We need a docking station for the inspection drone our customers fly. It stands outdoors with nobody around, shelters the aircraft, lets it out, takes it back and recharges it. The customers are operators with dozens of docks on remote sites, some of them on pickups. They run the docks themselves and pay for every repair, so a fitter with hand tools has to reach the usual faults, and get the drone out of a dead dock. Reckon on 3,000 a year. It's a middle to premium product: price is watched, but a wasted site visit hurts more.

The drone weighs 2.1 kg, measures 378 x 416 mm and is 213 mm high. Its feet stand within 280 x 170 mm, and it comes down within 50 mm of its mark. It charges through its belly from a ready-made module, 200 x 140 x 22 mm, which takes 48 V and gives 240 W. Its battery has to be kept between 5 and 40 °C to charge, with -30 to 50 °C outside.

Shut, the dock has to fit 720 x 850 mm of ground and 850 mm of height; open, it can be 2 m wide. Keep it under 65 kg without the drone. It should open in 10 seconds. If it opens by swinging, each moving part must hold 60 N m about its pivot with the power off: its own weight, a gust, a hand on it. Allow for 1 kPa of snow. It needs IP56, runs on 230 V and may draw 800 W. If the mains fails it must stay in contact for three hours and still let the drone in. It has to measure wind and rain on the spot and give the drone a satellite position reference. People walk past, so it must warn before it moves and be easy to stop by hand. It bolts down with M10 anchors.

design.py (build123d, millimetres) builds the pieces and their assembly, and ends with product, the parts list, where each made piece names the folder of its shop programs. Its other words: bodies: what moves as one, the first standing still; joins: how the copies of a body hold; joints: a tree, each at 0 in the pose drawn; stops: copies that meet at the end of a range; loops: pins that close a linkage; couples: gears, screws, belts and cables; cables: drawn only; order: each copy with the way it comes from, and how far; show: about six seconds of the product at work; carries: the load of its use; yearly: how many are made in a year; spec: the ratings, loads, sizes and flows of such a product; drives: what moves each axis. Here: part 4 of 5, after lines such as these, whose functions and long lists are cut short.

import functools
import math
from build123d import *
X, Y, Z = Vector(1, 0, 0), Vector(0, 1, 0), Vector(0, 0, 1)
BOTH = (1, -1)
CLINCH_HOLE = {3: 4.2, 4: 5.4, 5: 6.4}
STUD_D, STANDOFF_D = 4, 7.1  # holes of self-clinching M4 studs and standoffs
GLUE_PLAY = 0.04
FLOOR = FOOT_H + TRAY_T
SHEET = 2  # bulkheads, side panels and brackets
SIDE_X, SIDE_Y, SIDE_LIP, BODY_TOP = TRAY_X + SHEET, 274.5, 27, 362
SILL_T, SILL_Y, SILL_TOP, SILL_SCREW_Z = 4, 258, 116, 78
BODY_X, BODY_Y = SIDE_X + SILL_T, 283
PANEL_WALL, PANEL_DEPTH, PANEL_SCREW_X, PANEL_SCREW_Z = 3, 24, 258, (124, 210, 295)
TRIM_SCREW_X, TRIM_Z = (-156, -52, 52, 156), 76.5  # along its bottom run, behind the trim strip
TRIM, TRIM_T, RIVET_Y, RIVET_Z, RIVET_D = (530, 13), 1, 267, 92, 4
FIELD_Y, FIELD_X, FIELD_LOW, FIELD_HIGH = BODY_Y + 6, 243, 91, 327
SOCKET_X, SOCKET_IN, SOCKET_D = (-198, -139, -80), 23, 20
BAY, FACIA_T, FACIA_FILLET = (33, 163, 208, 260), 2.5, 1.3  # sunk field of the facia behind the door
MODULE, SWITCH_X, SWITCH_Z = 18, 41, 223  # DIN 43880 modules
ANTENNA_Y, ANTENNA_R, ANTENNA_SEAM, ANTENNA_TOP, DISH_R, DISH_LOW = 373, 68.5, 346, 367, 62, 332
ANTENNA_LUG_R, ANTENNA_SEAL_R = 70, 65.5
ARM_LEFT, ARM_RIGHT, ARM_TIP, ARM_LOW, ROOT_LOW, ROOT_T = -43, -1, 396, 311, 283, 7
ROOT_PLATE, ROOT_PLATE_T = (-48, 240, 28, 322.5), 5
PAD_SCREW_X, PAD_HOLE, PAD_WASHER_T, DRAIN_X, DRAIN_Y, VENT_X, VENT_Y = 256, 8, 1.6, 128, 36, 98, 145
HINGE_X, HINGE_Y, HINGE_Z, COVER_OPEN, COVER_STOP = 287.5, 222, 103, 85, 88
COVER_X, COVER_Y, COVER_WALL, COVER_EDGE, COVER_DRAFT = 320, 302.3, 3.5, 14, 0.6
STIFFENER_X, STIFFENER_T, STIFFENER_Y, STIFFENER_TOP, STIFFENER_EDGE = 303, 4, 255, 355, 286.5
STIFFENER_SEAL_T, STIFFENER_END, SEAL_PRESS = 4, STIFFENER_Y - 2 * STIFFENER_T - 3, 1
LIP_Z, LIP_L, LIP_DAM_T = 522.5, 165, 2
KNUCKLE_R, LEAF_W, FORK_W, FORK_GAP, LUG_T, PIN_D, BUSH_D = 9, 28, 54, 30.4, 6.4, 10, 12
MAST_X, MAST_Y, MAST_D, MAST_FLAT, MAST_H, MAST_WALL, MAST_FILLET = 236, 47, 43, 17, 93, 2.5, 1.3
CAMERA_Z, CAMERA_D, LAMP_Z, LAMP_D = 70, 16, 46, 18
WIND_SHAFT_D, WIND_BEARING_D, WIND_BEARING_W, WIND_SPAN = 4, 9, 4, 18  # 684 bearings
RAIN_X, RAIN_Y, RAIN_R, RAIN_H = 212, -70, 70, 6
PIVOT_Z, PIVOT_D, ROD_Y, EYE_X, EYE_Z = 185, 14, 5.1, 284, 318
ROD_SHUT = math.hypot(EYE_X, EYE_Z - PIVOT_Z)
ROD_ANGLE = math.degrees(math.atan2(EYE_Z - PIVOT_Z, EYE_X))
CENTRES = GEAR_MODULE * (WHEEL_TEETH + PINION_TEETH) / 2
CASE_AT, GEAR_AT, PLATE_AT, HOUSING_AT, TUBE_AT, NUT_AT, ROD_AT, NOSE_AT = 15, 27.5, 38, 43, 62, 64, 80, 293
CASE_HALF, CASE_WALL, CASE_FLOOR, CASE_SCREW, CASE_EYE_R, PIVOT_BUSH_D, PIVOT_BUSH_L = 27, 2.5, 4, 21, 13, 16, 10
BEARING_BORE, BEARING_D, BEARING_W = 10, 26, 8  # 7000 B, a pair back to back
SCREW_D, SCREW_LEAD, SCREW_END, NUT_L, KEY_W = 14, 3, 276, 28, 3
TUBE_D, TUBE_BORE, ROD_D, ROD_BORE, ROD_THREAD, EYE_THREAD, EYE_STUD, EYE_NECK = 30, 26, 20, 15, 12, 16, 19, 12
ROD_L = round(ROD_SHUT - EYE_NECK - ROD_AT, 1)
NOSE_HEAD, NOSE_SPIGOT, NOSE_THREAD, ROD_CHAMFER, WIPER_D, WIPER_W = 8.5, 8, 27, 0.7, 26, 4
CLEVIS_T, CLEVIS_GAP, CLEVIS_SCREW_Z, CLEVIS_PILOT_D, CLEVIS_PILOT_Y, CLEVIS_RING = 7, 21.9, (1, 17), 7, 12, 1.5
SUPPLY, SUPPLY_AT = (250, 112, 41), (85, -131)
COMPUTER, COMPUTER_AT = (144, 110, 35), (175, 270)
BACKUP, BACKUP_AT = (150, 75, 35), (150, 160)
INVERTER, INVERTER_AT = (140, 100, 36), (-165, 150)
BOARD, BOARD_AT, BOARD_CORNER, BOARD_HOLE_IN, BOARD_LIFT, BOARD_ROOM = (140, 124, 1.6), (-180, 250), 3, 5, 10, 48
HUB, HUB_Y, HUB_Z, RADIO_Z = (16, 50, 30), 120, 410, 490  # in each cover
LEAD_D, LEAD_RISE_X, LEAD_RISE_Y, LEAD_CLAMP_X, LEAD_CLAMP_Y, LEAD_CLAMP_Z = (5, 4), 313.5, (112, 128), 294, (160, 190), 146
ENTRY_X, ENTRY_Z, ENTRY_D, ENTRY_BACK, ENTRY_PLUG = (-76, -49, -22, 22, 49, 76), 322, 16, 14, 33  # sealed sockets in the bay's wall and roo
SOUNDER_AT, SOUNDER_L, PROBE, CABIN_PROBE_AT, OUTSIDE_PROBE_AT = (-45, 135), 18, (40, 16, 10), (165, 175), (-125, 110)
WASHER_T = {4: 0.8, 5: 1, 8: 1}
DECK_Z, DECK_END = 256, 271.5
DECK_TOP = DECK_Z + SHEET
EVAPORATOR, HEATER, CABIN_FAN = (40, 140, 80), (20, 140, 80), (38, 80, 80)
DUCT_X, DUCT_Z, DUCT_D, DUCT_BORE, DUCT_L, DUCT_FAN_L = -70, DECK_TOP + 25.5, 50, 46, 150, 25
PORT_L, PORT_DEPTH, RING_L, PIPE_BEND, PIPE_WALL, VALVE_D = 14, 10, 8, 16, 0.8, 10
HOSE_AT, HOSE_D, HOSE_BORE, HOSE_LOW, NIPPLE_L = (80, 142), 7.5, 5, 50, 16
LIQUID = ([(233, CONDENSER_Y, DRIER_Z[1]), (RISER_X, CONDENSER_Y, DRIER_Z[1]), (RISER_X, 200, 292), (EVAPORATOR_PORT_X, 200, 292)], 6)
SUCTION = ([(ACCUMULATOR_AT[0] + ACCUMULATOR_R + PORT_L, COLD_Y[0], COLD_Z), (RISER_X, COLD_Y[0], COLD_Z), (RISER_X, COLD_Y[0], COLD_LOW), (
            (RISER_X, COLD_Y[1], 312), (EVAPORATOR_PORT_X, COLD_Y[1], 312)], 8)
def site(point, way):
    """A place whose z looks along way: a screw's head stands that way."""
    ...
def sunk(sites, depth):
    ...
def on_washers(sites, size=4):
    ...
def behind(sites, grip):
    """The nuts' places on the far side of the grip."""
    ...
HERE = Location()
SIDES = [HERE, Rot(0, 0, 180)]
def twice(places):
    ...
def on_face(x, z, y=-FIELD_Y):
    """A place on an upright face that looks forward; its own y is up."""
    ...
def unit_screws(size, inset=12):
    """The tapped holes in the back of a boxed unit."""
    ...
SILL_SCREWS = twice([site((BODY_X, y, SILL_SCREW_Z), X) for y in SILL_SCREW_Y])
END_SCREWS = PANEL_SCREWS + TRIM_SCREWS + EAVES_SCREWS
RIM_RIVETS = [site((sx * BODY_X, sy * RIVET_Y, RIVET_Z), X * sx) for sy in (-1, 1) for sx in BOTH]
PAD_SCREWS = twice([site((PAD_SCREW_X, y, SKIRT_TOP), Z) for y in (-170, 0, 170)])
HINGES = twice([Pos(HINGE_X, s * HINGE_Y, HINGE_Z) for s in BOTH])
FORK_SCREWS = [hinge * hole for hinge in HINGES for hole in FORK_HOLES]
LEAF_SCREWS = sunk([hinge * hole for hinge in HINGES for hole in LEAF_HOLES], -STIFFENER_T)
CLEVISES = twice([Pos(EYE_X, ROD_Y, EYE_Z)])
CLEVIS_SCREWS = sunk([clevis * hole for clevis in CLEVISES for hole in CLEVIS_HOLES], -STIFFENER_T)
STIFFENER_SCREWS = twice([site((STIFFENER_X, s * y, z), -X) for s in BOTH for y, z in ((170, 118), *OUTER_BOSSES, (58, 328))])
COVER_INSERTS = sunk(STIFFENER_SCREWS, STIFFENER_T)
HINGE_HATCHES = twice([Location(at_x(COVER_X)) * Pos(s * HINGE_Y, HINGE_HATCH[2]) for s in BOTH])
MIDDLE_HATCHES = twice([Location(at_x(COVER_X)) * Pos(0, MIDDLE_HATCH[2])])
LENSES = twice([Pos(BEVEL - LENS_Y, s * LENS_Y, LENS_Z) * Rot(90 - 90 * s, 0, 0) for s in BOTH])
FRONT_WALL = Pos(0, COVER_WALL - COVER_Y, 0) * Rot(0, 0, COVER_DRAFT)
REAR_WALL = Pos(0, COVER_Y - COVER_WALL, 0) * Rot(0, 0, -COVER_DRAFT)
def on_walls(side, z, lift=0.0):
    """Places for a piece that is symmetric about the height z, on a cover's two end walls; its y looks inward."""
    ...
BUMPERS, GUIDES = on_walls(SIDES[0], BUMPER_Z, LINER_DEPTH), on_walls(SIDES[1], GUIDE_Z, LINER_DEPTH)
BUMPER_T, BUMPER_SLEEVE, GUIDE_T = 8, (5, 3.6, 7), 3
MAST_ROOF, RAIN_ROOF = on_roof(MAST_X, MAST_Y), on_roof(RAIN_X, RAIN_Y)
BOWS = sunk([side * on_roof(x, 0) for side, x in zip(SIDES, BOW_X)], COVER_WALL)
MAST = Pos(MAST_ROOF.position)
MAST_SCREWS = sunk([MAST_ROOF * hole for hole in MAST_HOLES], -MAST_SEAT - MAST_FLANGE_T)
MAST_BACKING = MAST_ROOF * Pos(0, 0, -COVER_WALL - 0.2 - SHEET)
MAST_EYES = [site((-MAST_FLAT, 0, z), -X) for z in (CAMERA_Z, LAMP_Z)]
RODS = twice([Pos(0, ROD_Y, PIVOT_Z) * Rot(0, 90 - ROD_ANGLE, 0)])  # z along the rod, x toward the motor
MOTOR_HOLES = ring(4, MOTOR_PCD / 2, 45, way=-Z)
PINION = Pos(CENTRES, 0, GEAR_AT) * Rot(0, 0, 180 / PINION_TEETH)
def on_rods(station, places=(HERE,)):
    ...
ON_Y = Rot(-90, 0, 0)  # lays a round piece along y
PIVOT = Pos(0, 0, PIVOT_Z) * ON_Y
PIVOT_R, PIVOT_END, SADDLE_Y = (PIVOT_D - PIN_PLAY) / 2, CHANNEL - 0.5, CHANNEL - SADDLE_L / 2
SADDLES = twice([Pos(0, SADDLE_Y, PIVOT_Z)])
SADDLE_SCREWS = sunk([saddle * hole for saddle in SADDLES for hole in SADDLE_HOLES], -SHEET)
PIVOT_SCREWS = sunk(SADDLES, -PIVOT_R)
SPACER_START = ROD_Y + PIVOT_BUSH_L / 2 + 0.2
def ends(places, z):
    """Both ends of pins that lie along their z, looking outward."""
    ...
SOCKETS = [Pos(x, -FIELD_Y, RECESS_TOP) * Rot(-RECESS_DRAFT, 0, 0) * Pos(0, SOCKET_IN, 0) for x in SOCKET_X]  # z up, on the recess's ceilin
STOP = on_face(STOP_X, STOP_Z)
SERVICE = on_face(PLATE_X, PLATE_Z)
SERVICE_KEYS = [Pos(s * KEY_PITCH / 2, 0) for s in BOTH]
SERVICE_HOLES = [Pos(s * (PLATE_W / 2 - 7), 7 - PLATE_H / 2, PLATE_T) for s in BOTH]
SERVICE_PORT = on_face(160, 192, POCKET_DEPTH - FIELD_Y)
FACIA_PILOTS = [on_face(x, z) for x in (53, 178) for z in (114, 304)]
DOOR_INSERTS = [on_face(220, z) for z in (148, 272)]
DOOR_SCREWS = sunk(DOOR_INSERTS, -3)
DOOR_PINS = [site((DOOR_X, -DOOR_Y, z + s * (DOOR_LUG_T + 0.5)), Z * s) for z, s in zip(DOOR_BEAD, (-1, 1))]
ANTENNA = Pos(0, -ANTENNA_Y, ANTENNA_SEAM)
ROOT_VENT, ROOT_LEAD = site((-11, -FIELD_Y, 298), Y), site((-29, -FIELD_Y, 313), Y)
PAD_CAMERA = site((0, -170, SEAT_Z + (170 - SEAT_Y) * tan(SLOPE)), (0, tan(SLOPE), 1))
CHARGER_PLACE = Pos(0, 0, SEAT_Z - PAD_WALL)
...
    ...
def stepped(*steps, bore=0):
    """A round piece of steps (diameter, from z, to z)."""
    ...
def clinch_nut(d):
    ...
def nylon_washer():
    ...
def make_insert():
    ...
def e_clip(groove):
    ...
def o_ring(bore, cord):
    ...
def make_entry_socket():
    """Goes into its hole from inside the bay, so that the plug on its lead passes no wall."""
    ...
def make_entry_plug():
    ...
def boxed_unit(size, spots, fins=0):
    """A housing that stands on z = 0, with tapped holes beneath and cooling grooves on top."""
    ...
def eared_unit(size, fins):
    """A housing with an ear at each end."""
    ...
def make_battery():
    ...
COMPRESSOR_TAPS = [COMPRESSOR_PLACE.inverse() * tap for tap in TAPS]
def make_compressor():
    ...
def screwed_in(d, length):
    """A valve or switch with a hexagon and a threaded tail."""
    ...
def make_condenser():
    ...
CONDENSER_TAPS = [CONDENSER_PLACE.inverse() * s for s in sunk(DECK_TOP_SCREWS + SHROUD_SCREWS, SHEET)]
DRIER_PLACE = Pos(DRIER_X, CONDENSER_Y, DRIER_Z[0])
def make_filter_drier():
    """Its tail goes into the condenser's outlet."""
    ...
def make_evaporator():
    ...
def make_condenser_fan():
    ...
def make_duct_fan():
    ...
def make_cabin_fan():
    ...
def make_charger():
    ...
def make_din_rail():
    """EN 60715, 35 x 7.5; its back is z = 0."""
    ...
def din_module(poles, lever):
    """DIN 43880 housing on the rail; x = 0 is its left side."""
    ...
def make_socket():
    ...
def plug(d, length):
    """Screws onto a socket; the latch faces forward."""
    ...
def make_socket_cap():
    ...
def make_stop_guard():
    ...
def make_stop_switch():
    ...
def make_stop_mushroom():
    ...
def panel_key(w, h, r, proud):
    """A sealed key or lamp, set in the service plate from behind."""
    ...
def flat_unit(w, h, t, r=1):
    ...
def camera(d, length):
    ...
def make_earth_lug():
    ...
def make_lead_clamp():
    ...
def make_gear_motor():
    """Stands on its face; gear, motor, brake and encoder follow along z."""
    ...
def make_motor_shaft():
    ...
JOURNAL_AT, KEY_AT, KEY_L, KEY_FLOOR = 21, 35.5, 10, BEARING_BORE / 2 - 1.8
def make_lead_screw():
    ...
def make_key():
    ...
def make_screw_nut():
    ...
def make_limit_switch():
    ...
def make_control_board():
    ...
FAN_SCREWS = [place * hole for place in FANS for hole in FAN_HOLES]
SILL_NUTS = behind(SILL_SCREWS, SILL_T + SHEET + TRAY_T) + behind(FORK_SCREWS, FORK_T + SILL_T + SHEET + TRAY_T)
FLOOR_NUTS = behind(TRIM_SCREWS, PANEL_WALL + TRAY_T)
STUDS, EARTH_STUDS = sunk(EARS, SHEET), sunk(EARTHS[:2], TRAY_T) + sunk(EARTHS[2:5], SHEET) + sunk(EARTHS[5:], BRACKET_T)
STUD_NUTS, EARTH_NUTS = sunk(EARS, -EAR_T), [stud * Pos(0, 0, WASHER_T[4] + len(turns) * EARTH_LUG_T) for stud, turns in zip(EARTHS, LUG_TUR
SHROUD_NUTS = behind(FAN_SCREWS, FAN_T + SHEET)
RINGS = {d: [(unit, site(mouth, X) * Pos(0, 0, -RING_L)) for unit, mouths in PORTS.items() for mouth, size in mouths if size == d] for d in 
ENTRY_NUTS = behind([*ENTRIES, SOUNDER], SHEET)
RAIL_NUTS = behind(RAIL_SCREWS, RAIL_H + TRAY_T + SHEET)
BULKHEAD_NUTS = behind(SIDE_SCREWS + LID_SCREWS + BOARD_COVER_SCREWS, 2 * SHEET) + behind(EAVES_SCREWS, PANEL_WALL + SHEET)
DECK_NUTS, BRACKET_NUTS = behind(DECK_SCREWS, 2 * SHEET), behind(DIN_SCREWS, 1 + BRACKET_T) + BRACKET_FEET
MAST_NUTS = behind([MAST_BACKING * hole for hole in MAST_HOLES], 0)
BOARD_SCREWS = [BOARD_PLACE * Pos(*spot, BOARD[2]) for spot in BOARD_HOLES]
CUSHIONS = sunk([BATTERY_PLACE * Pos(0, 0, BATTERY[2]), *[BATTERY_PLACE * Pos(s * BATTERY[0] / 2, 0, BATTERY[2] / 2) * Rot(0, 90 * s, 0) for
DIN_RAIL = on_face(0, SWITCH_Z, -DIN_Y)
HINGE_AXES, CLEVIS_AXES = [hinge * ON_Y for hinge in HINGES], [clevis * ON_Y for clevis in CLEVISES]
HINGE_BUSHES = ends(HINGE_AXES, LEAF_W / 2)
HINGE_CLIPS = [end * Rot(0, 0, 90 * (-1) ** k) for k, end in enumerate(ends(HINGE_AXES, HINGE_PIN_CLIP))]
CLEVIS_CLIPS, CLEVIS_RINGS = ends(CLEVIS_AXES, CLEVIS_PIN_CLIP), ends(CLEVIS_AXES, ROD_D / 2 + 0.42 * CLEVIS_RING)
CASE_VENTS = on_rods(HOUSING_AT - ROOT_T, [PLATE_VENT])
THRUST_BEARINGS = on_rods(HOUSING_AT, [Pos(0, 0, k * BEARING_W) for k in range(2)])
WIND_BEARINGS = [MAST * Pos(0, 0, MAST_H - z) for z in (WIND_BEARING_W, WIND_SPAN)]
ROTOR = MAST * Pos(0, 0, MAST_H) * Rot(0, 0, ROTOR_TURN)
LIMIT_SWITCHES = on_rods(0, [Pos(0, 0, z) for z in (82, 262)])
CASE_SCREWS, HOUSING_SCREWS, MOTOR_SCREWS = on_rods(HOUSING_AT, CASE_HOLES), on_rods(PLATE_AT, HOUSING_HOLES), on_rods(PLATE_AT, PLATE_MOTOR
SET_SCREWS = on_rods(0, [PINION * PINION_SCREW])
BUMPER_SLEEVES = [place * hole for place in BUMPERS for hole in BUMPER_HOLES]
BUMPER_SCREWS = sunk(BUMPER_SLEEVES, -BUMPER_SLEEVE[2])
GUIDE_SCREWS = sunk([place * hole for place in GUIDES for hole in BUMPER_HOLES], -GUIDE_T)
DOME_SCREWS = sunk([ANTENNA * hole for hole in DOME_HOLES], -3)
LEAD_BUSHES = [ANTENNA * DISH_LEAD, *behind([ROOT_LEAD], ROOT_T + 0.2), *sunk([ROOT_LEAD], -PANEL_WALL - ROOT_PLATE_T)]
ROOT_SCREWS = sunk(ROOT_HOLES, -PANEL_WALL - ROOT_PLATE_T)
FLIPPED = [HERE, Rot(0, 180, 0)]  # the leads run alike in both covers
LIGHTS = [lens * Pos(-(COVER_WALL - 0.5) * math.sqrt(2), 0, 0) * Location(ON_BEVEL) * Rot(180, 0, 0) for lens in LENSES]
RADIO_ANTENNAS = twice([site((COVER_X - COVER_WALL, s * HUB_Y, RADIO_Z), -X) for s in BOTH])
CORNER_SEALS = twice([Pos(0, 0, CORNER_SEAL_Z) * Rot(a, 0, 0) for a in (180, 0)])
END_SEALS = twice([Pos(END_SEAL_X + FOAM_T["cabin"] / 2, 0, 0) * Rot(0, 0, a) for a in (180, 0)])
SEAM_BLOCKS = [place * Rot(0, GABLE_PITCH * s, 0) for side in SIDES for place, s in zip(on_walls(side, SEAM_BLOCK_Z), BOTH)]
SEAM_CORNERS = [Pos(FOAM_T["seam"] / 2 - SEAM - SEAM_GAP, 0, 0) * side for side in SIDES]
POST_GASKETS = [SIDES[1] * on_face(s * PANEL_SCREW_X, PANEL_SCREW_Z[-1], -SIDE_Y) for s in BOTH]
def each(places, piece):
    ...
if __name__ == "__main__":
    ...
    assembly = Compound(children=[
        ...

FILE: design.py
        *each(SIDES, make_sill()),  # Sill
        *each(SILL_SCREWS, sunk_screw(5, 12)),  # Sill screw, thread lock
        # Electrics
        SUPPLY_PLACE * boxed_unit(SUPPLY, unit_screws(SUPPLY, 22), 24),  # Power supply-1
        BATTERY_PLACE * make_battery(),  # Battery-1
        BATTERY_PLACE * make_battery_strap(),  # Battery strap-1
        *each(CUSHIONS, make_battery_cushion()),  # Battery cushion
        COMPUTER_PLACE * eared_unit(COMPUTER, 14),  # Computer-1
        BACKUP_PLACE * eared_unit(BACKUP, 13),  # Backup converter-1
        *each(FLOOR_SCREWS, nylon_washer()),  # Floor washer
        *each(on_washers(FLOOR_SCREWS), button_screw(4, 10)),  # Floor screw, thread lock
        *each(STUDS, stepped((STUD_D, 0, 10))),  # Stud
        *each(STUD_NUTS, hex_nut(4, 7, 3.2, 1.8)),  # Stud nut
        *each(EARTH_STUDS, stepped((STUD_D, 0, EARTH_STUD_L))),  # Earth stud
        *each(EARTHS, tube(8, 4.3, WASHER_T[4])),  # Earth washer
        *each(EARTH_NUTS, hex_nut(4, 7, 3.2, 1.8)),  # Earth nut
        *each(STRAP_NUTS, clinch_nut(4)),  # Strap nut
        BOARD_PLACE * make_control_board(),  # Control board-1
        *each(STANDOFFS, stepped((CLINCH_HOLE[3], 0, BOARD_LIFT), bore=3)),  # Standoff
        *each(BOARD_SCREWS, button_screw(3, 10)),  # Board screw, thread lock
        BOARD_COVER * Rot(0, 0, 90) * make_board_cover(),  # Board cover-1
        *each(BOARD_COVER_SCREWS, button_screw(4, 8)),  # Board cover screw, thread lock
        *each(ENTRIES, make_entry_socket()),  # Entry socket
        *each(ENTRIES, make_entry_plug()),  # Entry plug
        SOUNDER * stepped((ENTRY_D, -8, 0), (30, 0, SOUNDER_L)),  # Sounder-1
        *each(ENTRY_NUTS, hex_nut(ENTRY_D, 20, 4)),  # Entry nut
        HERE * make_switchgear_bracket(),  # Switchgear bracket-1
        *each(BRACKET_NUTS, clinch_nut(4)),  # Bracket nut
        DIN_RAIL * make_din_rail(),  # DIN rail-1
        *each(DIN_SCREWS, button_screw(4, 8)),  # DIN rail screw, thread lock
        DIN_RAIL * Pos(SWITCH_X, 0) * din_module(1, True),  # Battery switch-1
        DIN_RAIL * Pos(SWITCH_X + MODULE, 0) * din_module(2, False),  # Surge protector-1
        DIN_RAIL * Pos(SWITCH_X + 3 * MODULE, 0) * din_module(2, True),  # Mains breaker-1
        *each(EARTH_LUGS, make_earth_lug()),  # Earth lug
        BAY_VENT * stepped((DUCT_BORE, -8, 0), (DUCT_BORE + 10, 0, 14)),  # Bay vent-1
        Pos(-40, -225, FLOOR) * flat_unit(30, 16, 8),  # Flood sensor-1
        # Air conditioner
        COMPRESSOR_PLACE * make_compressor(),  # Compressor-1
        *each(TAPS[:2], screwed_in(11, 20)),  # Service valve
        TAPS[2] * screwed_in(13, 24),  # Pressure switch-1
        DRIER_PLACE * make_filter_drier(),  # Filter drier-1
        INVERTER_PLACE * eared_unit(INVERTER, 12),  # Inverter-1
        CONDENSER_PLACE * make_condenser(),  # Condenser-1
        SHROUD_PLACE * make_fan_shroud(),  # Fan shroud-1
        *each(SHROUD_NUTS, clinch_nut(4)),  # Shroud nut
        *each(SHROUD_SCREWS, button_screw(4, 8)),  # Shroud screw, thread lock
        *each(FANS, make_condenser_fan()),  # Condenser fan
        *each(FAN_SCREWS, cap_screw(4, 45)),  # Fan screw, thread lock
        HERE * make_cooling_deck(),  # Cooling deck-1
        HERE * make_deck_mat(),  # Deck mat-1
        Pos(*CABIN_PROBE_AT, DECK_TOP) * flat_unit(*PROBE),  # Cabin sensor-1
        Pos(*OUTSIDE_PROBE_AT, FLOOR) * flat_unit(*PROBE),  # Outside air sensor-1
        *each(DECK_NUTS, clinch_nut(4)),  # Deck nut
        *each(DECK_SCREWS + DECK_TOP_SCREWS, button_screw(4, 8)),  # Deck screw, thread lock
        DECK_GROMMET * stepped((28, -SHEET - 2, -SHEET), (25, -SHEET, 0), (28, 0, 2), bore=20),  # Grommet-1
        DECK_UNITS[0] * make_evaporator(),  # Evaporator-1
        DECK_UNITS[1] * boxed_unit(HEATER, DECK_FEET),  # Cabin heater-1
        DECK_UNITS[2] * make_cabin_fan(),  # Cabin fan-1
        *each(DECK_UNIT_SCREWS, button_screw(4, 8)),  # Unit screw, thread lock
        NIPPLE * Pos(0, 0, HOSE_LOW - DECK_TOP) * tube(HOSE_D, HOSE_BORE, DECK_Z - 2 - HOSE_LOW),  # Drain hose-1
        HERE * make_discharge_pipe(),  # Discharge pipe-1
        HERE * make_liquid_pipe(),  # Liquid pipe-1
        HERE * make_suction_pipe(),  # Suction pipe-1
        *each([place for _, place in RINGS[LIQUID[1]]], tube(LIQUID[1] + 5, LIQUID[1] + 2, RING_L)),  # Pipe ring
        *each([place for _, place in RINGS[SUCTION[1]]], tube(SUCTION[1] + 5, SUCTION[1] + 2, RING_L)),  # Suction ring
        HERE * make_air_hood(),  # Air hood-1
        DUCT * Pos(0, 0, -DUCT_L) * make_cross_duct(),  # Cross duct-1
        DUCT * Pos(0, 0, -DUCT_L) * stepped((DUCT_BORE - GLUE_PLAY, 0, 12)),  # Duct filter-1
        DUCT * Pos(0, 0, -DUCT_FAN_L) * make_duct_fan(),  # Duct fan-1
        # Front and rear
        HERE * make_front_panel(),  # Front panel-1
        SIDES[1] * make_rear_panel(),  # Rear panel-1
        on_face(0, 0, -SIDE_Y) * make_panel_gasket(),  # Panel gasket-1
        *each(POST_GASKETS, make_post_gasket()),  # Post gasket
        on_face(0, TRIM_Z, TRIM_T - BODY_Y) * make_trim_strip(),  # Trim strip-1
        *each(RIM_RIVETS, stepped((RIVET_D, -SILL_T - SHEET, 0), (8, 0, 1.5))),  # Rim rivet
        *each(END_SCREWS, nylon_washer()),  # Panel washer
        *each(on_washers(END_SCREWS), button_screw(4, 10)),  # Panel screw
        *each(SOCKETS[:1], make_socket()),  # Mains socket
        *each(SOCKETS[1:], make_socket()),  # Network socket
        *each(sunk(SOCKETS, -PANEL_WALL), hex_nut(SOCKET_D, 24, 4)),  # Socket nut
        SOCKETS[0] * plug(26, 68),  # Mains plug-1
        SOCKETS[1] * plug(22, 60),  # Network plug-1
        SOCKETS[2] * make_socket_cap(),  # Socket cap-1
        STOP * make_stop_guard(),  # Stop guard-1
        STOP * make_stop_switch(),  # Stop switch-1
        STOP * make_stop_mushroom(),  # Stop button-1
        behind([STOP], PANEL_WALL)[0] * hex_nut(22, 27, 5),  # Stop nut-1
        SERVICE * make_service_plate(),  # Service plate-1
        *each([SERVICE * hole for hole in SERVICE_HOLES], tapping_screw(2.9, 9.5)),  # Service screw
        *each([SERVICE * key for key in SERVICE_KEYS], panel_key(15.2, 19.2, 2.1, 2)),  # Service key
        SERVICE * panel_key(11.2, 20.2, 5.6, 3),  # Status lamp-1
        HERE * make_facia(),  # Facia-1
        *each(sunk(FACIA_PILOTS, -FACIA_T), tapping_screw(2.9, 9.5)),  # Facia screw
        SERVICE_PORT * stepped((12, -16, 0), (17, 0, 5)),  # Service port-1
        behind([SERVICE_PORT], FACIA_T)[0] * hex_nut(12, 16, 3),  # Service port nut-1
        HERE * make_door(),  # Door-1
        on_face(0, 0) * make_door_gasket(),  # Door gasket-1
        *each(sunk(DOOR_PINS, 10), stepped((3, 0, 10))),  # Door pin
        *each(DOOR_INSERTS, make_insert()),  # Door insert
        *each(DOOR_SCREWS, nylon_washer()),  # Door washer
        *each(on_washers(DOOR_SCREWS), button_screw(4, 12)),  # Door screw
        ANTENNA * make_antenna_bracket(),  # Antenna bracket-1
        ANTENNA * make_antenna_dome(),  # Antenna dome-1
        ANTENNA * Pos(0, 0, -0.5) * o_ring(2 * ANTENNA_SEAL_R - 2, 2),  # Antenna seal-1
        ANTENNA * Pos(0, 0, DISH_LOW + 2.5 - ANTENNA_SEAM) * stepped((94, 0, 8), (60, 8, 20)),  # Satellite antenna-1
        *each(DOME_SCREWS, tapping_screw(2.9, 9.5)),  # Dome screw
        on_face(0, 0, PANEL_WALL + ROOT_PLATE_T - FIELD_Y) * make_antenna_backing(),  # Antenna backing-1
        *each(ROOT_SCREWS, tube(10, 5.3, WASHER_T[5])),  # Antenna washer
        *each(on_washers(ROOT_SCREWS, 5), button_screw(5, 16)),  # Antenna screw
        *each([ROOT_VENT, *CASE_VENTS], stepped((8, -ROOT_T, -1), (11, -ROOT_T - 3, -ROOT_T))),  # Breather
        *each(LEAD_BUSHES, stepped((9, -ROOT_T, 0), (10.5, 0, 1.5), bore=1.8)),  # Lead bush
        # Landing pad
        HERE * make_landing_pad(),  # Landing pad-1
        Pos(0, 0, BODY_TOP) * make_pad_gasket(),  # Pad gasket-1
        *each(PAD_SCREWS, tube(12, 4.3, PAD_WASHER_T)),  # Pad washer
        *each(sunk(PAD_SCREWS, -PAD_WASHER_T), button_screw(4, 14)),  # Pad screw
        *each(RIM_SEALS, make_rim_seal()),  # Rim seal
        *each(GABLE_SEALS, make_gable_seal()),  # Gable seal
        RAMP_COVER * make_ramp_cover(),  # Ramp cover-1
        CHARGER_PLACE * make_charger(),  # Charger-1
        *each([CHARGER_PLACE * ear for ear in CHARGER_EARS], tapping_screw(3.5, 9.5)),  # Charger screw
        PAD_CAMERA * camera(CAMERA_D, 18),  # Pad camera-1
        # Hinges
        *each(HINGES, make_hinge_fork()),  # Hinge fork
        *each(HINGES, make_hinge_leaf()),  # Hinge leaf
        *each(HINGE_BUSHES, stepped((BUSH_D, -10, 0), (18, 0, 1), bore=PIN_D + 0.04)),  # Hinge bush
        *each(HINGE_AXES, make_hinge_pin()),  # Hinge pin
        *each(HINGE_CLIPS, e_clip(8)),  # Hinge clip
        *each(FORK_SCREWS, sunk_screw(5, 20)),  # Fork screw, thread lock
        *each(LEAF_SCREWS, cap_screw(5, 12)),  # Leaf screw, thread lock
        # Covers
        SIDES[0] * make_right_cover(),  # Right cover-1
        SIDES[1] * make_left_cover(),  # Left cover-1
        *each(SIDES, make_stiffener()),  # Stiffener
        *each([Pos(0, 0, STIFFENER_TOP + STIFFENER_SEAL_T / 2) * flip for flip in FLIPPED], make_stiffener_seal()),  # Stiffener seal
        *each(CORNER_SEALS, make_corner_seal()),  # Corner seal
        *each(END_SEALS, make_end_seal()),  # End seal
        *each(SEAM_BLOCKS, make_seam_block()),  # Seam block
        *each(SEAM_CORNERS, make_seam_corner()),  # Seam corner
        *each([Pos(0, 0, LEAD_CLAMP_Z) * flip for flip in FLIPPED], make_lead_clamp()),  # Lead clamp
        *each(COVER_INSERTS, make_insert()),  # Cover insert
        *each(STIFFENER_SCREWS, button_screw(4, 10)),  # Stiffener screw
        *each(twice([FRONT_WALL]), make_liner()),  # Liner
        *each(twice([REAR_WALL]), make_mirrored_liner()),  # Mirrored liner
        *each(BOWS, make_roof_bow()),  # Roof bow
        *each(HINGE_HATCHES, make_hinge_hatch()),  # Hinge hatch
        *each(MIDDLE_HATCHES, make_middle_hatch()),  # Middle hatch
        *each(LENSES, make_light_lens()),  # Light lens
        *each(LIGHTS, flat_unit(14, 44, 3)),  # Corner light
        *each(RADIO_ANTENNAS, flat_unit(80, 22, 1)),  # Radio antenna
        *each([Pos(s * (COVER_X - COVER_WALL - HUB[0] / 2), HUB_Y, HUB_Z - HUB[2] / 2) for s in BOTH], flat_unit(*HUB)),  # Cover hub

        *each(BUMPERS, make_blade_bumper()),  # Blade bumper
        *each(BUMPER_SLEEVES, tube(*BUMPER_SLEEVE)),  # Bumper sleeve
        *each(BUMPER_SCREWS, tapping_screw(3.5, 16)),  # Bumper screw
        *each(GUIDES, make_blade_guide()),  # Blade guide
        *each(GUIDE_SCREWS, tapping_screw(3.5, 13)),  # Guide screw
        *each([SIDES[1] * FRONT_WALL, SIDES[1] * REAR_WALL * Pos(0, -TONGUE_T, 0)], make_seam_tongue()),  # Seam tongue
        *each([FRONT_WALL, REAR_WALL * Pos(0, -TONGUE_T, 0)], make_rim_liner()),  # Rim liner
        *each(on_walls(SIDES[1], LIP_Z), make_seam_lip()),  # Seam lip
        SIDES[1] * make_roof_gutter(),  # Roof gutter-1
        # Wind and rain gauge
        MAST * make_mast(),  # Mast-1
        MAST_ROOF * make_mast_gasket(),  # Mast gasket-1
        MAST_BACKING * make_mast_backing(),  # Mast backing-1
        *each(MAST_NUTS, clinch_nut(4)),  # Mast nut
        *each(MAST_SCREWS, nylon_washer()),  # Mast washer
        *each(on_washers(MAST_SCREWS), button_screw(4, 14)),  # Mast screw
        MAST * MAST_EYES[0] * camera(CAMERA_D, 9),  # Mast camera-1
        MAST * MAST_EYES[1] * camera(LAMP_D, 9),  # Mast lamp-1
        *each(WIND_BEARINGS, tube(WIND_BEARING_D, 5.6, WIND_BEARING_W)),  # Wind bearing outer ring
        *each(WIND_BEARINGS, tube(5.6, WIND_SHAFT_D, WIND_BEARING_W)),  # Wind bearing inner ring
        ROTOR * make_wind_shaft(),  # Wind shaft-1
        ROTOR * Pos(0, 0, -WIND_SPAN - 0.1) * stepped((8, -6, -1), (5.4, -1, 0), bore=WIND_SHAFT_D + GLUE_PLAY),  # Wind magnet-1
        MAST * Pos(0, 0, MAST_H - WIND_SPAN - 6) * tube(13, 9.6, 6),  # Wind sensor-1
        ROTOR * make_rotor_cap(),  # Rotor cap-1
        *each([ROTOR * cup for cup in CUPS], make_wind_cup()),  # Wind cup
        RAIN_ROOF * Pos(0, 0, 0.08 - RAIN_SAG) * make_rain_plate(),  # Rain plate-1
        RAIN_ROOF * Pos(0, 0, RAIN_H - 3.42 - RAIN_SAG) * stepped((35, 0, 1)),  # Rain sensor-1
        # Drive rods
        PIVOT * make_pivot_shaft(),  # Pivot shaft-1
        *each(SADDLES, make_pivot_saddle()),  # Pivot saddle
        *each(SADDLE_SCREWS, cap_screw(5, 12)),  # Saddle screw, thread lock
        *each(PIVOT_SCREWS, sunk_screw(5, 25)),  # Pivot screw, thread lock
        *each(ends([PIVOT], SPACER_START), make_pivot_spacer()),  # Pivot spacer
        *each(RODS, make_gear_case()),  # Gear case
        *each(on_rods(0, [ON_Y]), stepped((PIVOT_BUSH_D, -PIVOT_BUSH_L / 2, PIVOT_BUSH_L / 2), bore=2 * PIVOT_R - 0.04)),  # Pivot bush
        *each(on_rods(PLATE_AT), make_gear_plate()),  # Gear plate
        *each(CASE_SCREWS, cap_screw(4, 12)),  # Case screw, thread lock
        *each(on_rods(HOUSING_AT), make_bearing_housing()),  # Bearing housing
        *each(HOUSING_SCREWS, sunk_screw(4, 12)),  # Housing screw, thread lock
        *each(THRUST_BEARINGS, tube(BEARING_D, 15.1, BEARING_W)),  # Thrust bearing outer ring
        *each(THRUST_BEARINGS, tube(15.1, BEARING_BORE, BEARING_W)),  # Thrust bearing inner ring
        *each(on_rods(HOUSING_AT, [Pos(CENTRES, 0)]), make_gear_motor()),  # Gear motor
        *each(on_rods(HOUSING_AT - GEAR_AT, [PINION]), make_motor_shaft()),  # Motor shaft
        *each(MOTOR_SCREWS, button_screw(3, 10)),  # Motor screw, thread lock
        *each(on_rods(0, [PINION]), make_motor_pinion()),  # Motor pinion
        *each(SET_SCREWS, make_set_screw()),  # Set screw, thread lock
        *each(on_rods(GEAR_AT), make_screw_wheel()),  # Screw wheel
        *each(RODS, make_key()),  # Key
        *each(on_rods(GEAR_AT - 5), hex_nut(BEARING_BORE, 16, 5)),  # Lock nut, thread lock
        *each(RODS, make_lead_screw()),  # Lead screw
        *each(on_rods(NUT_AT), make_screw_nut()),  # Screw nut
        *each(on_rods(TUBE_AT), make_guide_tube()),  # Guide tube
        *each(LIMIT_SWITCHES, make_limit_switch()),  # Limit switch
        *each(on_rods(NOSE_AT), make_nose()),  # Nose
        *each(on_rods(NOSE_AT + NOSE_GROOVE_AT + NOSE_GROOVE_W / 2), o_ring(ROD_D, 2)),  # Rod seal
        *each(on_rods(NOSE_AT + NOSE_HEAD - WIPER_W), tube(WIPER_D, ROD_D - 0.4, WIPER_W)),  # Rod wiper
        *each(on_rods(ROD_AT), make_push_rod()),  # Push rod
        *each(on_rods(ROD_AT + ROD_L + EYE_NECK), make_rod_eye()),  # Rod eye
        *each(CLEVIS_AXES, stepped((BUSH_D, -ROD_D / 2, ROD_D / 2), bore=PIN_D + 0.04)),  # Eye bush
        *each(CLEVISES, make_clevis()),  # Clevis
        *each(CLEVIS_AXES, make_clevis_pin()),  # Clevis pin
        *each(CLEVIS_RINGS, o_ring(PIN_D, CLEVIS_RING)),  # Clevis ring
        *each(CLEVIS_CLIPS, e_clip(8)),  # Clevis clip
        *each(CLEVIS_SCREWS, cap_screw(5, 10)),  # Clevis screw, thread lock
    ])


# The product. Copies count from 1; of what stands on both sides, the right one comes first.

FOAM = ("foam", "black rubber")  # closed-cell EPDM, self-adhesive
WHITE, GREY, DARK, BLACK = "#e9eaec plastic", "#d4d6d9 plastic", "#55585c plastic", "black plastic"
SHEET_ALLOY, STAINLESS = "aluminium 5052-H32", "stainless steel 303"
A2 = {"material": "stainless steel 304", "finish": "stainless steel"}
MADE = {
    "Base tray": ("mild steel S235", "black paint"), "Foot": ("mild steel S235", "black paint"), "Mirrored foot": ("mild steel S235", "black paint"),
    "Base rail": ("aluminium 6061-T6", "black paint"), "Front bulkhead": (SHEET_ALLOY, "aluminium"), "Rear bulkhead": (SHEET_ALLOY, "aluminium"),
    "Channel lid": (SHEET_ALLOY, "aluminium"), "Side panel": (SHEET_ALLOY, "#d4d6d9 paint"), "Sill": (SHEET_ALLOY, "#d4d6d9 paint"),
    "Battery strap": (SHEET_ALLOY, "aluminium"), "Battery cushion": ("rubber EPDM", "black rubber"), "Board cover": (SHEET_ALLOY, "aluminium"), "Switchgear bracket": (SHEET_ALLOY, "aluminium"),
    "Control board": ("FR4", "green plastic"), "Cooling deck": (SHEET_ALLOY, "aluminium"), "Discharge pipe": ("copper", "copper"),
    "Liquid pipe": ("copper", "copper"), "Suction pipe": ("copper", "copper"), "Air hood": ("foam", "#303234 plastic"), "Cross duct": ("PVC", DARK),
    "Front panel": ("PC-ABS V0", GREY), "Rear panel": ("PC-ABS V0", GREY), "Service plate": ("ASA", GREY), "Facia": ("PC-ABS V0", "#38393a plastic"), "Door": ("PC", "#3a3936 clear"),
    "Door gasket": FOAM, "Antenna bracket": ("aluminium A380", "#d4d6d9 paint"), "Antenna dome": ("ASA", WHITE),
    "Landing pad": ("ASA", DARK), "Pad gasket": FOAM, "Rim seal": FOAM, "Gable seal": ("rubber EPDM", "black rubber"),
    "Hinge fork": ("aluminium A380", "black paint"), "Hinge leaf": ("aluminium 6061-T6", "black paint"), "Hinge pin": (STAINLESS, "stainless steel"),
    "Right cover": ("ASA", WHITE), "Left cover": ("ASA", WHITE), "Stiffener": (SHEET_ALLOY, "aluminium"), "Liner": ("ASA", DARK), "Mirrored liner": ("ASA", DARK),
    "Hinge hatch": ("ASA", WHITE), "Middle hatch": ("ASA", WHITE), "Light lens": ("PC", "#9c9ea1 plastic"), "Blade bumper": ("rubber EPDM", "black rubber"),
    "Blade guide": ("ASA", WHITE), "Seam tongue": ("ASA", DARK), "Rim liner": ("ASA", DARK), "Ramp cover": ("ASA", "#a9abad plastic"), "Seam lip": ("rubber EPDM", "black rubber"), "Roof gutter": ("rubber EPDM", "black rubber"),
    "Mast": ("ASA", WHITE), "Mast gasket": FOAM, "Mast backing": (SHEET_ALLOY, "aluminium"), "Wind shaft": (STAINLESS, "stainless steel"),
    "Rotor cap": ("ASA", WHITE), "Wind cup": ("PBT-GF30", WHITE), "Rain plate": ("ASA", WHITE), "Pivot shaft": (STAINLESS, "stainless steel"),
    "Pivot spacer": ("acetal (POM)", BLACK), "Gear case": ("aluminium A380", "aluminium"), "Gear plate": (SHEET_ALLOY, "aluminium"),
    "Bearing housing": ("aluminium 6061-T6", "aluminium"), "Motor pinion": ("alloy steel 42CrMo4", "blackened steel"), "Screw wheel": ("alloy steel 42CrMo4", "blackened steel"),
    "Guide tube": ("aluminium 6061-T6", "aluminium"), "Nose": ("acetal (POM)", BLACK), "Push rod": ("stainless steel 304", "stainless steel"),
    "Rod eye": (STAINLESS, "stainless steel"), "Clevis": ("aluminium A380", "aluminium"), "Clevis pin": (STAINLESS, "stainless steel"),
    "Access lid": (SHEET_ALLOY, "#d4d6d9 paint"), "Access gasket": FOAM, "Panel gasket": FOAM, "Stiffener seal": FOAM, "Antenna backing": (SHEET_ALLOY, "aluminium"),
    "Fan shroud": (SHEET_ALLOY, "aluminium"), "Pivot saddle": ("aluminium 6061-T6", "aluminium"), "Trim strip": ("ASA", GREY),
    "Deck mat": FOAM, "Post gasket": FOAM, "Corner seal": FOAM, "End seal": FOAM, "Seam block": FOAM, "Seam corner": FOAM, "Roof bow": ("ASA", DARK),
}
STANDARD = {
    "ISO4017 M8x20": ["Foot bolt"], "ISO7040 M8": ["Foot nut"], "ISO10642 M5x20": ["Rail screw", "Fork screw"], "ISO10642 M5x12": ["Sill screw"], "ISO10642 M5x25": ["Pivot screw"],
    "ISO10642 M4x12": ["Housing screw"], "CLINCH M5": ["Rail nut", "Sill nut"], "STANDOFF M3x10": ["Standoff"], "INSERT M4x8": ["Door insert", "Cover insert"],
    "CLINCH M4": ["Floor nut", "Bulkhead nut", "Side nut", "Bracket nut", "Deck nut", "Mast nut", "Shroud nut", "Strap nut"],
    "ISO7380 M4x8": ["Lid screw", "Side screw", "Unit screw", "Board cover screw", "DIN rail screw", "Deck screw", "Access screw", "Shroud screw"],
    "ISO7380 M4x10": ["Floor screw", "Panel screw", "Stiffener screw"], "ISO7380 M4x12": ["Door screw"], "ISO7380 M4x14": ["Mast screw", "Pad screw"], "ISO7380 M5x16": ["Antenna screw"],
    "STUD M4x10": ["Stud"], "STUD M4x16": ["Earth stud"], "ISO10511 M4": ["Stud nut", "Earth nut"], "STANDOFF M4x4": ["Access standoff"], "NYLON M4": ["Floor washer", "Panel washer", "Door washer", "Mast washer"], "ISO7089 M5": ["Antenna washer"],
    "ISO7380 M3x10": ["Board screw", "Motor screw"], "ISO4762 M4x45": ["Fan screw"], "ISO4762 M4x12": ["Case screw"],
    "ISO4762 M5x10": ["Clevis screw"], "ISO4762 M5x12": ["Leaf screw", "Saddle screw"], "TAPPING 2.9x9.5": ["Service screw", "Facia screw", "Dome screw"], "TAPPING 3.5x9.5": ["Charger screw"],
    "TAPPING 3.5x13": ["Guide screw"], "TAPPING 3.5x16": ["Bumper screw"], "ISO4026 M4x5": ["Set screw"], "ISO4035 M10x0.75": ["Lock nut"], "ISO2338 3x10": ["Door pin"],
    "DIN6799 8": ["Hinge clip", "Clevis clip"], "ORING 10x1.5": ["Clevis ring"], "ORING 129x2": ["Antenna seal"], "ORING 20x2": ["Rod seal"],
    "BEARING 684": ["Wind bearing outer ring", "Wind bearing inner ring"],
}


# Metal on metal, these are fitted with thread lock, which also seals their threads. It would crack the mouldings: screws there have a nylon patch
LOCKED = [f"{name} screw" for name in ("Rail", "Fork", "Sill", "Housing", "Lid", "Side", "Access", "Unit", "Board cover", "DIN rail", "Deck", "Floor", "Board", "Motor", "Fan",
                                       "Case", "Leaf", "Clevis", "Set", "Shroud", "Saddle", "Pivot")] + ["Lock nut"]


def named(piece):
    return f"{piece}, thread lock" if piece in LOCKED else piece


def thread(d, pitch, start, end, male=False, at=HERE):
    return {"male": male, "d": d, "pitch": pitch, "from": list((at * Pos(0, 0, start)).position), "to": list((at * Pos(0, 0, end)).position)}


def tappings(sites, d=4, depth=9):
    return [thread(d, {3: 0.5, 4: 0.7, 5: 0.8}[d], 0, -depth, at=s) for s in sites]


def beneath(spots):
    return tappings([site((x, y, 0), -Z) for x, y in spots])


def unit(name, finish, material, grams, threads=()):
    return {"bought": name, "finish": finish, "material": material, "grams": grams, **({"threads": list(threads)} if threads else {})}


SOCKET_THREADS = [thread(16, 1, -3, -20, True), thread(SOCKET_D, 1, 0, 12, True)]
VALVE_THREAD = thread(VALVE_D, 1, 0, -7, True)
THRUST_BEARING = "angular contact ball bearing 7000 B, 10 x 26 x 8, 40 degrees, universally matched, greased"
MOTOR = "planetary gear motor 24 V 60 W 6000 rpm, 12:1, IP65, with Hall encoder, suppression capacitors and spring-applied brake 0.2 N m"
SCREW_SET = "lead screw Tr14x3 with machined end, and bronze nut with switching magnet"
STOP_UNIT = "emergency stop button 22 mm, latching, 2 NC 10 A, IP66"
BOUGHT = {
    "Power supply": unit("power supply 100-240 V AC to 48 V DC 800 W, fused, with fan", "aluminium", "aluminium", 1600, beneath(unit_screws(SUPPLY, 22))),
    "Battery": unit("sealed lead-acid battery 12 V 12 Ah", BLACK, "ABS", 3800),
    "Computer": unit("computer module 24 V 20 W with aircraft radio, satellite receiver and surge-protected PoE ports", "#303234 paint", "aluminium", 750),
    "Backup converter": unit("DC backup converter 48 V to 24 V 15 A with fused, temperature-compensated 12 V battery charger", "aluminium", "aluminium", 550),
    "Entry socket": unit("sealed panel socket M16, coded, IP67, 16 A, with its lead and inner plug", BLACK, "PA6", 14, [thread(ENTRY_D, 1, 0, -13, True)]),
    "Entry plug": unit("sealed lead plug M16, coded, IP67, 16 A, overmoulded", BLACK, "PA6", 10, [thread(ENTRY_D, 1, -7, -13)]),
    "Entry nut": unit("panel nut M16x1", BLACK, "PA6", 1, [thread(ENTRY_D, 1, 0, 4)]),
    "Sounder": unit("sealed panel sounder M16, 24 V 20 mA, 90 dB", BLACK, "PA6", 14, [thread(ENTRY_D, 1, 0, -8, True)]),
    "Earth washer": unit("serrated lock washer DIN 6798 A 4.3", "stainless steel", "stainless steel 304", 0.2),
    "Pad washer": unit("heavy washer DIN 7349 M4, 4.3 x 12 x 1.6", "stainless steel", "stainless steel 304", 1.2),
    "Rim rivet": unit("push rivet 4 x 6", "#55585c plastic", "PA6", 0.2),
    "DIN rail": unit("DIN rail EN 60715 35 x 7.5 x 106", "zinc steel", "steel", 36),
    "Battery switch": unit("DIN rail DC circuit breaker 1P 25 A, clip-on", GREY, "PA6", 110),
    "Surge protector": unit("DIN rail surge protector 1P+N 20 kA, clip-on", GREY, "PA6", 220),
    "Mains breaker": unit("DIN rail circuit breaker 2P C10, clip-on", GREY, "PA6", 220),
    "Earth lug": unit("ring terminal M4", "brass", "brass", 1.3),
    "Foot washer": unit("bonded sealing washer M8, 8.7 x 14 x 1", "stainless steel", "stainless steel 304", 0.7),
    "Seam sealant": unit("neutral-cure silicone sealant", "#85878a plastic", "silicone", 100),
    "Bay vent": unit("hooded filter vent 46 mm, IP56", BLACK, "PA6", 20),
    "Duct filter": unit("water-repellent filter cartridge 46 x 12", BLACK, "PA6", 6),
    "Duct fan": unit("in-line duct fan 46 x 25, 24 V 4 W, IP68", BLACK, "PBT-GF30", 40),
    "Cabin sensor": unit("air temperature and humidity sensor 24 V, RS-485, self-adhesive", BLACK, "PC", 10),
    "Outside air sensor": unit("air temperature and humidity sensor 24 V, RS-485, self-adhesive", BLACK, "PC", 10),
    "Drain hose": unit("silicone hose 5 x 7.5", "#d4d6d9 plastic", "silicone", 6) | {"tube": HOSE_D},
    "Lead clamp": unit("self-adhesive clamp for leads of 4 and 5", BLACK, "PA6", 4),
    "Bumper sleeve": unit("spacer sleeve 3.6 x 5 x 7", "stainless steel", "stainless steel 304", 0.5),
    "Flood sensor": unit("water contact sensor", BLACK, "ABS", 8),
    "Compressor": unit("rotary compressor 48 V DC 300 W R134a on rubber mounts, with suction accumulator and thermal cut-out", "black paint", "steel", 3600,
                       beneath(COMPRESSOR_MOUNTS) + [thread(VALVE_D, 1, 0, -10, at=tap) for tap in COMPRESSOR_TAPS]),
    "Service valve": unit("Schrader service valve 1/4 SAE with cap, M10x1", "brass", "brass", 16, [VALVE_THREAD]),
    "Pressure switch": unit("high-pressure switch 26 bar, M10x1", "brass", "brass", 24, [VALVE_THREAD]),
    "Filter drier": unit("filter drier for R134a, 22 x 74, ends 6 mm", "copper", "copper", 60),
    "Pipe ring": unit("cold-crimp tube ring for a 6 mm socket", "brass", "brass", 3),
    "Suction ring": unit("cold-crimp tube ring for an 8 mm socket", "brass", "brass", 3.6),
    "Inverter": unit("compressor inverter 48 V 10 A, potted, with heater switch, pressure switch input, and terminals for fans and bus", "aluminium", "aluminium", 600),
    "Condenser": unit("finned condenser coil 360 x 195 x 30", "aluminium", "aluminium", 1700, beneath(CONDENSER_FEET) + tappings(CONDENSER_TAPS)),
    "Condenser fan": unit("fan 120 x 38, 24 V 8 W, IP68", BLACK, "PBT-GF30", 330),
    "Grommet": unit("rubber grommet 25 x 20", "black rubber", "rubber EPDM", 2),
    "Evaporator": unit("finned evaporator coil 140 x 80 x 40 with capillary and drip tray", "aluminium", "aluminium", 600, beneath(DECK_FEET)),
    "Cabin heater": unit("finned PTC air heater 48 V 300 W with thermostat and thermal fuse", "aluminium", "aluminium", 260, beneath(DECK_FEET)),
    "Cabin fan": unit("fan 80 x 38, 24 V 6 W", BLACK, "PBT-GF30", 170, beneath(DECK_FEET)),
    "Mains socket": unit("sealed mains inlet 3-pole 250 V 16 A, keyed", "stainless steel", "brass", 45, SOCKET_THREADS),
    "Network socket": unit("sealed RJ45 panel socket, keyed", "stainless steel", "brass", 40, SOCKET_THREADS),
    "Socket nut": unit("panel nut M20x1", "stainless steel", "brass", 6, [thread(SOCKET_D, 1, 0, 4)]),
    "Mains plug": unit("sealed mains plug 3-pole 250 V 16 A with cord clamp", BLACK, "PA6", 45, [thread(16, 1, -6, -20)]),
    "Network plug": unit("sealed RJ45 plug with cord clamp", BLACK, "PA6", 28, [thread(16, 1, -6, -20)]),
    "Socket cap": unit("socket cap M16x1", BLACK, "PA6", 7, [thread(16, 1, -12, -20)]),
    "Stop guard": unit("guard for a 22 mm stop button", "#e2bf35 plastic", "PC", 22),
    "Stop switch": unit(STOP_UNIT, BLACK, "PA6", 40, [thread(22, 1, 0, -14, True)]),
    "Stop button": unit(STOP_UNIT, "#d8323c plastic", "PA6", 12),
    "Stop nut": unit("panel nut M22x1", BLACK, "PA6", 3, [thread(22, 1, 0, 5)]),
    "Service key": unit("sealed square key switch 15 x 19", GREY, "PC", 6),
    "Status lamp": unit("sealed LED status lamp 24 V with resistor", "#85878a plastic", "PC", 4),
    "Service port": unit("sealed USB-C panel socket M12", BLACK, "PA6", 8, [thread(12, 1, 0, -16, True)]),
    "Service port nut": unit("panel nut M12x1", BLACK, "PA6", 1, [thread(12, 1, 0, 3)]),
    "Satellite antenna": unit("multi-band GNSS antenna element 94 mm", "#c9b27c plastic", "FR4", 140),
    "Breather": unit("screw-in breather vent M8", BLACK, "PA6", 1, [thread(8, 1.25, -ROOT_T, -1, True)]),
    "Lead bush": unit("split rubber sealing bush 9 x 1.8, for a hole of 8", "black rubber", "rubber EPDM", 0.2),
    "Edge grommet": unit("split rubber edge grommet for leads of 4 and 5", "black rubber", "rubber EPDM", 3),
    "Charger": unit("inductive charging module 48 V in, 35 V 240 W out, potted", BLACK, "PC", 1300),
    "Pad camera": unit("sealed camera module 1080p 16 mm with lamp", BLACK, "PC", 9),
    "Mast camera": unit("sealed camera module 1080p 16 mm", BLACK, "PC", 5),
    "Mast lamp": unit("sealed LED lamp 18 mm 24 V 1 W with driver", "#f2efd8 plastic", "PC", 4),
    "Hinge bush": unit("flanged polymer bush 10 x 12 x 11", "#505254 plastic", "acetal (POM)", 1),
    "Pivot bush": unit("friction bush 14 x 16 x 10: sprung tolerance ring with a PTFE face, 3 N m", "stainless steel", "stainless steel 304", 2),
    "Thrust bearing outer ring": unit(THRUST_BEARING, "steel", "steel", 14),
    "Thrust bearing inner ring": unit(THRUST_BEARING, "steel", "steel", 6),
    "Rod wiper": unit("rod wiper 20 x 26 x 4", "black rubber", "TPU", 1),
    "Eye bush": unit("polymer bush 10 x 12 x 20", "#505254 plastic", "acetal (POM)", 1),
    "Corner light": unit("LED light module 24 V 1 W with resistor", WHITE, "FR4", 4),
    "Radio antenna": unit("adhesive antenna 2.4 and 5.8 GHz", BLACK, "FR4", 4),
    "Cover hub": unit("sealed harness splitter 24 V 4 A with keyed plugs", BLACK, "PA6", 30),
    "Wind magnet": unit("ring magnet 8 x 5 on a 4 mm hub", "blackened steel", "steel", 1.5),
    "Wind sensor": unit("Hall sensor ring 13 mm", BLACK, "PA6", 1),
    "Rain sensor": unit("piezo disc 35 mm", "brass", "brass", 4),
    "Gear motor": unit(MOTOR, "zinc steel", "steel", 620, tappings(MOTOR_HOLES, 3, 7)),
    "Motor shaft": unit(MOTOR, "steel", "steel", 15),
    "Key": unit("parallel key DIN 6885 A 3 x 3 x 10", "steel", "steel", 0.7),
    "Lead screw": unit(SCREW_SET, "steel", "steel", 240, [thread(BEARING_BORE, 0.75, JOURNAL_AT, GEAR_AT + 2, True)]),
    "Screw nut": unit(SCREW_SET, "bronze", "phosphor bronze", 70, [thread(ROD_D, 1, NUT_L, NUT_L - ROD_THREAD)]),
    "Limit switch": unit("reed limit switch with band clip for a 30 mm tube", BLACK, "PA6", 9),
}
PIECES = {name: {"folder": name.lower().replace(" ", "_"), "material": material, "finish": finish} for name, (material, finish) in MADE.items()}
PIECES |= {named(name): {"bought": size, **(A2 if size.startswith(("ISO", "DIN", "TAPPING")) else {})} for size, names in STANDARD.items() for name in names} | BOUGHT
# The rod's two threads take thread lock as well; half a turn of the eye sets the rod's length by 0.5
PIECES["Push rod"]["threads"] = [thread(ROD_D, 1, 0, ROD_THREAD, True), thread(EYE_THREAD, 1, ROD_L, ROD_L - EYE_STUD - 2)]
PIECES["Rod eye"]["threads"] = [thread(EYE_THREAD, 1, -EYE_NECK - EYE_RELIEF, -EYE_NECK - EYE_STUD, True)]
PIECES["Guide tube"]["threads"] = [thread(NOSE_THREAD, 1, TUBE_L, TUBE_L - TUBE_TAP)]
PIECES["Nose"]["threads"] = [thread(NOSE_THREAD, 1, -NOSE_RELIEF, -NOSE_SPIGOT, True)]


def copies(piece, numbers=(0,)):
    return [f"{named(piece)}-{k + 1}" for k in numbers]


def share(k, n):
    """The k-th n of a piece's copies."""
    return range(k * n, (k + 1) * n)


def side_copies(k, counts):
    return [copy for piece, n in counts.items() for copy in copies(piece, share(k, n))]


def where(places, test):
    return [k for k, place in enumerate(places) if test(place.position)]


def way(place, local=Z):
    return [round(v, 5) for v in (place * Pos(local)).position - place.position]


def put(names, direction=None, travel=60, path=None):
    names = [names] if isinstance(names, str) else names
    move = {"path": [list(leg) for leg in path]} if path else {"from": list(direction), "travel": travel} if direction is not None else {}
    return [{"put": names, **move}]


def fit(piece, places, numbers=None, travel=30, local=Z):
    """Steps that bring each copy in along its own axis."""
    steps = {}
    for k in range(len(places)) if numbers is None else numbers:
        steps.setdefault(tuple(way(places[k], local)), []).extend(copies(piece, [k]))
    return [step for direction, names in steps.items() for step in put(names, direction, travel)]


def washered(name, places, numbers=None, travel=30):
    return fit(f"{name} washer", places, numbers, travel) + fit(f"{name} screw", places, numbers, travel)


def group(name, steps, direction=None, travel=60, path=None):
    return [{"group": name, "steps": steps}] + put(f"@{name}", direction, travel, path)


def joined(how, piece, numbers, to):
    return [[copy, to, how] for copy in copies(piece, numbers)]


NAMES = ("right", "left")
SHELLS = ("Right cover-1", "Left cover-1")
REAR, FRONT = (lambda p: p.Y > 0), (lambda p: p.Y < 0)
ON_SIDE = (lambda p: p.X > 0), (lambda p: p.X < 0)
SHEET_STUDS = {"Front bulkhead-1": range(8), "Rear bulkhead-1": range(8, 12)}
SHEET_EARTHS = {"Base tray-1": (0, 1), "Front bulkhead-1": (2,), "Side panel-1": (3,), "Side panel-2": (4,), "Switchgear bracket-1": (5,)}
RING_NAMES = {LIQUID[1]: "Pipe ring", SUCTION[1]: "Suction ring"}
CABIN_SEALS = {"Corner seal": 2, "End seal": 2, "Seam block": 2}
COVER_COPIES = {"Stiffener": 1, "Stiffener seal": 1, "Lead clamp": 1, "Cover insert": 8, "Stiffener screw": 8, "Liner": 1, "Mirrored liner": 1, "Hinge hatch": 2, "Middle hatch": 1, "Light lens": 2, "Corner light": 2,
                "Roof bow": 1, "Radio antenna": 2, "Cover hub": 1, "Hinge leaf": 2, "Hinge bush": 4, "Leaf screw": 4, "Clevis": 1, "Clevis pin": 1, "Clevis clip": 2, "Clevis screw": 2, "Clevis ring": 2, **CABIN_SEALS}
RIGHT_ONLY = {"Right cover": 1, "Rim liner": 2, "Blade bumper": 2, "Bumper sleeve": 4, "Bumper screw": 4, "Mast": 1, "Mast washer": 3, "Mast gasket": 1, "Mast backing": 1, "Mast nut": 3, "Mast screw": 3, "Mast camera": 1, "Mast lamp": 1,
              "Wind bearing outer ring": 2, "Wind sensor": 1, "Rain plate": 1, "Rain sensor": 1}
LEFT_ONLY = {"Left cover": 1, "Blade guide": 2, "Guide screw": 4, "Seam tongue": 2, "Seam lip": 2, "Seam corner": 2, "Roof gutter": 1}
ROD_BODIES = {
    "drive": {"Gear case": 1, "Pivot bush": 1, "Gear plate": 1, "Case screw": 4, "Bearing housing": 1, "Housing screw": 4, "Thrust bearing outer ring": 2, "Gear motor": 1, "Motor screw": 4,
              "Guide tube": 1, "Limit switch": 2, "Nose": 1, "Rod seal": 1, "Rod wiper": 1},
    "rod": {"Screw nut": 1, "Push rod": 1, "Rod eye": 1, "Eye bush": 1},
    "screw": {"Lead screw": 1, "Screw wheel": 1, "Key": 1, "Lock nut": 1, "Thrust bearing inner ring": 2},
    "motor": {"Motor shaft": 1, "Motor pinion": 1, "Set screw": 1},
}
BODIES = {
    "frame": ["Base tray-1"],
    **{f"{name} cover": side_copies(k, COVER_COPIES) + side_copies(0, (RIGHT_ONLY, LEFT_ONLY)[k]) for k, name in enumerate(NAMES)},
    **{f"{name} {body}": side_copies(k, counts) + copies("Breather", [k + 1] if body == "drive" else []) for k, name in enumerate(NAMES) for body, counts in ROD_BODIES.items()},
    "wind rotor": side_copies(0, {"Wind shaft": 1, "Wind bearing inner ring": 2, "Wind magnet": 1, "Rotor cap": 1, "Wind cup": 3}),
    "door": ["Door-1"], "lower door screw": ["Door screw-1", "Door washer-1"], "upper door screw": ["Door screw-2", "Door washer-2"], "stop button": ["Stop button-1"],
}

# Under "press": brass inserts are set hot; bushes and bearing rings are drawn at their nominal size, without the oversize that they come with; hose and rubber bushes are pushed on; a push rivet is spread by its pin
# Under "glue": foam strips, trim strip, sensors, lead clamps and radio antennas are self-adhesive
# Under "clamp": the rail's modules and the limit switches hold by their own spring clips, which aren't drawn
JOINS = [
    *joined("press", "Sill nut", range(len(SILL_NUTS)), "Base tray-1"), *joined("press", "Floor nut", range(len(FLOOR_NUTS)), "Base tray-1"),
    *[join for wall, test in (("Front bulkhead-1", FRONT), ("Rear bulkhead-1", REAR))
      for join in joined("press", "Rail nut", where(RAIL_NUTS, test), wall) + joined("press", "Bulkhead nut", where(BULKHEAD_NUTS, test), wall) + [["Cross duct-1", wall, "glue"]]],
    *joined("press", "Standoff", range(4), "Front bulkhead-1"), *joined("press", "Bracket nut", range(4), "Switchgear bracket-1"), *joined("press", "Strap nut", range(2), "Battery strap-1"),
    *[join for sheet, numbers in SHEET_STUDS.items() for join in joined("press", "Stud", numbers, sheet)],
    *[join for sheet, numbers in SHEET_EARTHS.items() for join in joined("press", "Earth stud", numbers, sheet)],
    *joined("press", "Shroud nut", range(4), "Fan shroud-1"), ["Deck mat-1", "Cooling deck-1", "glue"], ["Cabin sensor-1", "Cooling deck-1", "glue"], ["Outside air sensor-1", "Base tray-1", "glue"],
    ["Trim strip-1", "Front panel-1", "glue"], ["Duct fan-1", "Cross duct-1", "glue"], *joined("glue", "Seam corner", range(2), SHELLS[1]),
    ["Seam sealant-1", "Base tray-1", "glue"], *[[part, "Front bulkhead-1", "glue"] for part in ("Panel gasket-1", "Bay vent-1")],
    ["Duct filter-1", "Cross duct-1", "glue"], ["Drain hose-1", "Evaporator-1", "press"],
    # Besides their screws, these three are bedded in sealant.
    *[[part, "Front panel-1", "glue"] for part in ("Service plate-1", "Antenna bracket-1", "Antenna backing-1")], ["Lead bush-3", "Antenna backing-1", "press"],
    *joined("press", "Deck nut", range(3), "Cooling deck-1"), *joined("press", "Mast nut", range(3), "Mast backing-1"),
    *[[module, "DIN rail-1", "clamp"] for module in ("Battery switch-1", "Surge protector-1", "Mains breaker-1")],
    ["Flood sensor-1", "Base tray-1", "glue"], *joined("glue", "Battery cushion", range(3), "Battery strap-1"), ["Air hood-1", "Cooling deck-1", "glue"],
    # Each pipe end is closed by a ring that is crimped over its socket.
    *[[f"{RING_NAMES[d]}-{k + 1}", f"{unit}-1", "crimp"] for d, rings in RINGS.items() for k, (unit, _) in enumerate(rings)], ["Filter drier-1", "Condenser-1", "crimp"],
    *[[pipe, end, "crimp"] for pipe, both in (("Discharge pipe-1", ("Compressor-1", "Condenser-1")), ("Liquid pipe-1", ("Filter drier-1", "Evaporator-1")), ("Suction pipe-1", ("Evaporator-1", "Compressor-1"))) for end in both],
    *joined("glue", "Service key", range(2), "Service plate-1"), ["Status lamp-1", "Service plate-1", "glue"], ["Door gasket-1", "Front panel-1", "glue"],
    *joined("glue", "Door pin", range(2), "Front panel-1"), *joined("press", "Door insert", range(2), "Front panel-1"),
    ["Satellite antenna-1", "Antenna bracket-1", "glue"], *joined("press", "Lead bush", range(2), "Antenna bracket-1"),
    *joined("glue", "Rim seal", range(2), "Landing pad-1"), *joined("glue", "Gable seal", range(2), "Landing pad-1"), ["Pad camera-1", "Landing pad-1", "glue"], ["Ramp cover-1", "Landing pad-1", "glue"],
    *[[f"Hinge bush-{k + 1}", f"Hinge leaf-{k // 2 + 1}", "press"] for k in range(8)], *[[f"Corner light-{k + 1}", f"Light lens-{k + 1}", "glue"] for k in range(4)],
    *joined("glue", "Seam tongue", range(2), SHELLS[1]), *joined("glue", "Seam lip", range(2), SHELLS[1]), ["Roof gutter-1", SHELLS[1], "glue"],
    *joined("glue", "Rim liner", range(2), SHELLS[0]), ["Rain plate-1", SHELLS[0], "glue"], ["Rain sensor-1", "Rain plate-1", "glue"], *[[part, "Mast-1", "glue"] for part in ("Mast camera-1", "Mast lamp-1", "Wind sensor-1")],
    *joined("glue", "Wind bearing outer ring", range(2), "Mast-1"), *joined("press", "Wind bearing inner ring", range(2), "Wind shaft-1"),
    ["Wind magnet-1", "Wind shaft-1", "glue"], ["Rotor cap-1", "Wind shaft-1", "glue"], *joined("glue", "Wind cup", range(3), "Rotor cap-1"),
]
JOINTS, LOOPS, COUPLES, DRIVES = [], [], [], []
OPEN_EYE = (Pos(HINGE_X, 0, HINGE_Z) * Rot(0, COVER_OPEN, 0) * Pos(EYE_X - HINGE_X, 0, EYE_Z - HINGE_Z)).position - Z * PIVOT_Z
STROKE, SWING = OPEN_EYE.length - ROD_SHUT, ROD_ANGLE - math.degrees(math.atan2(OPEN_EYE.Z, OPEN_EYE.X))
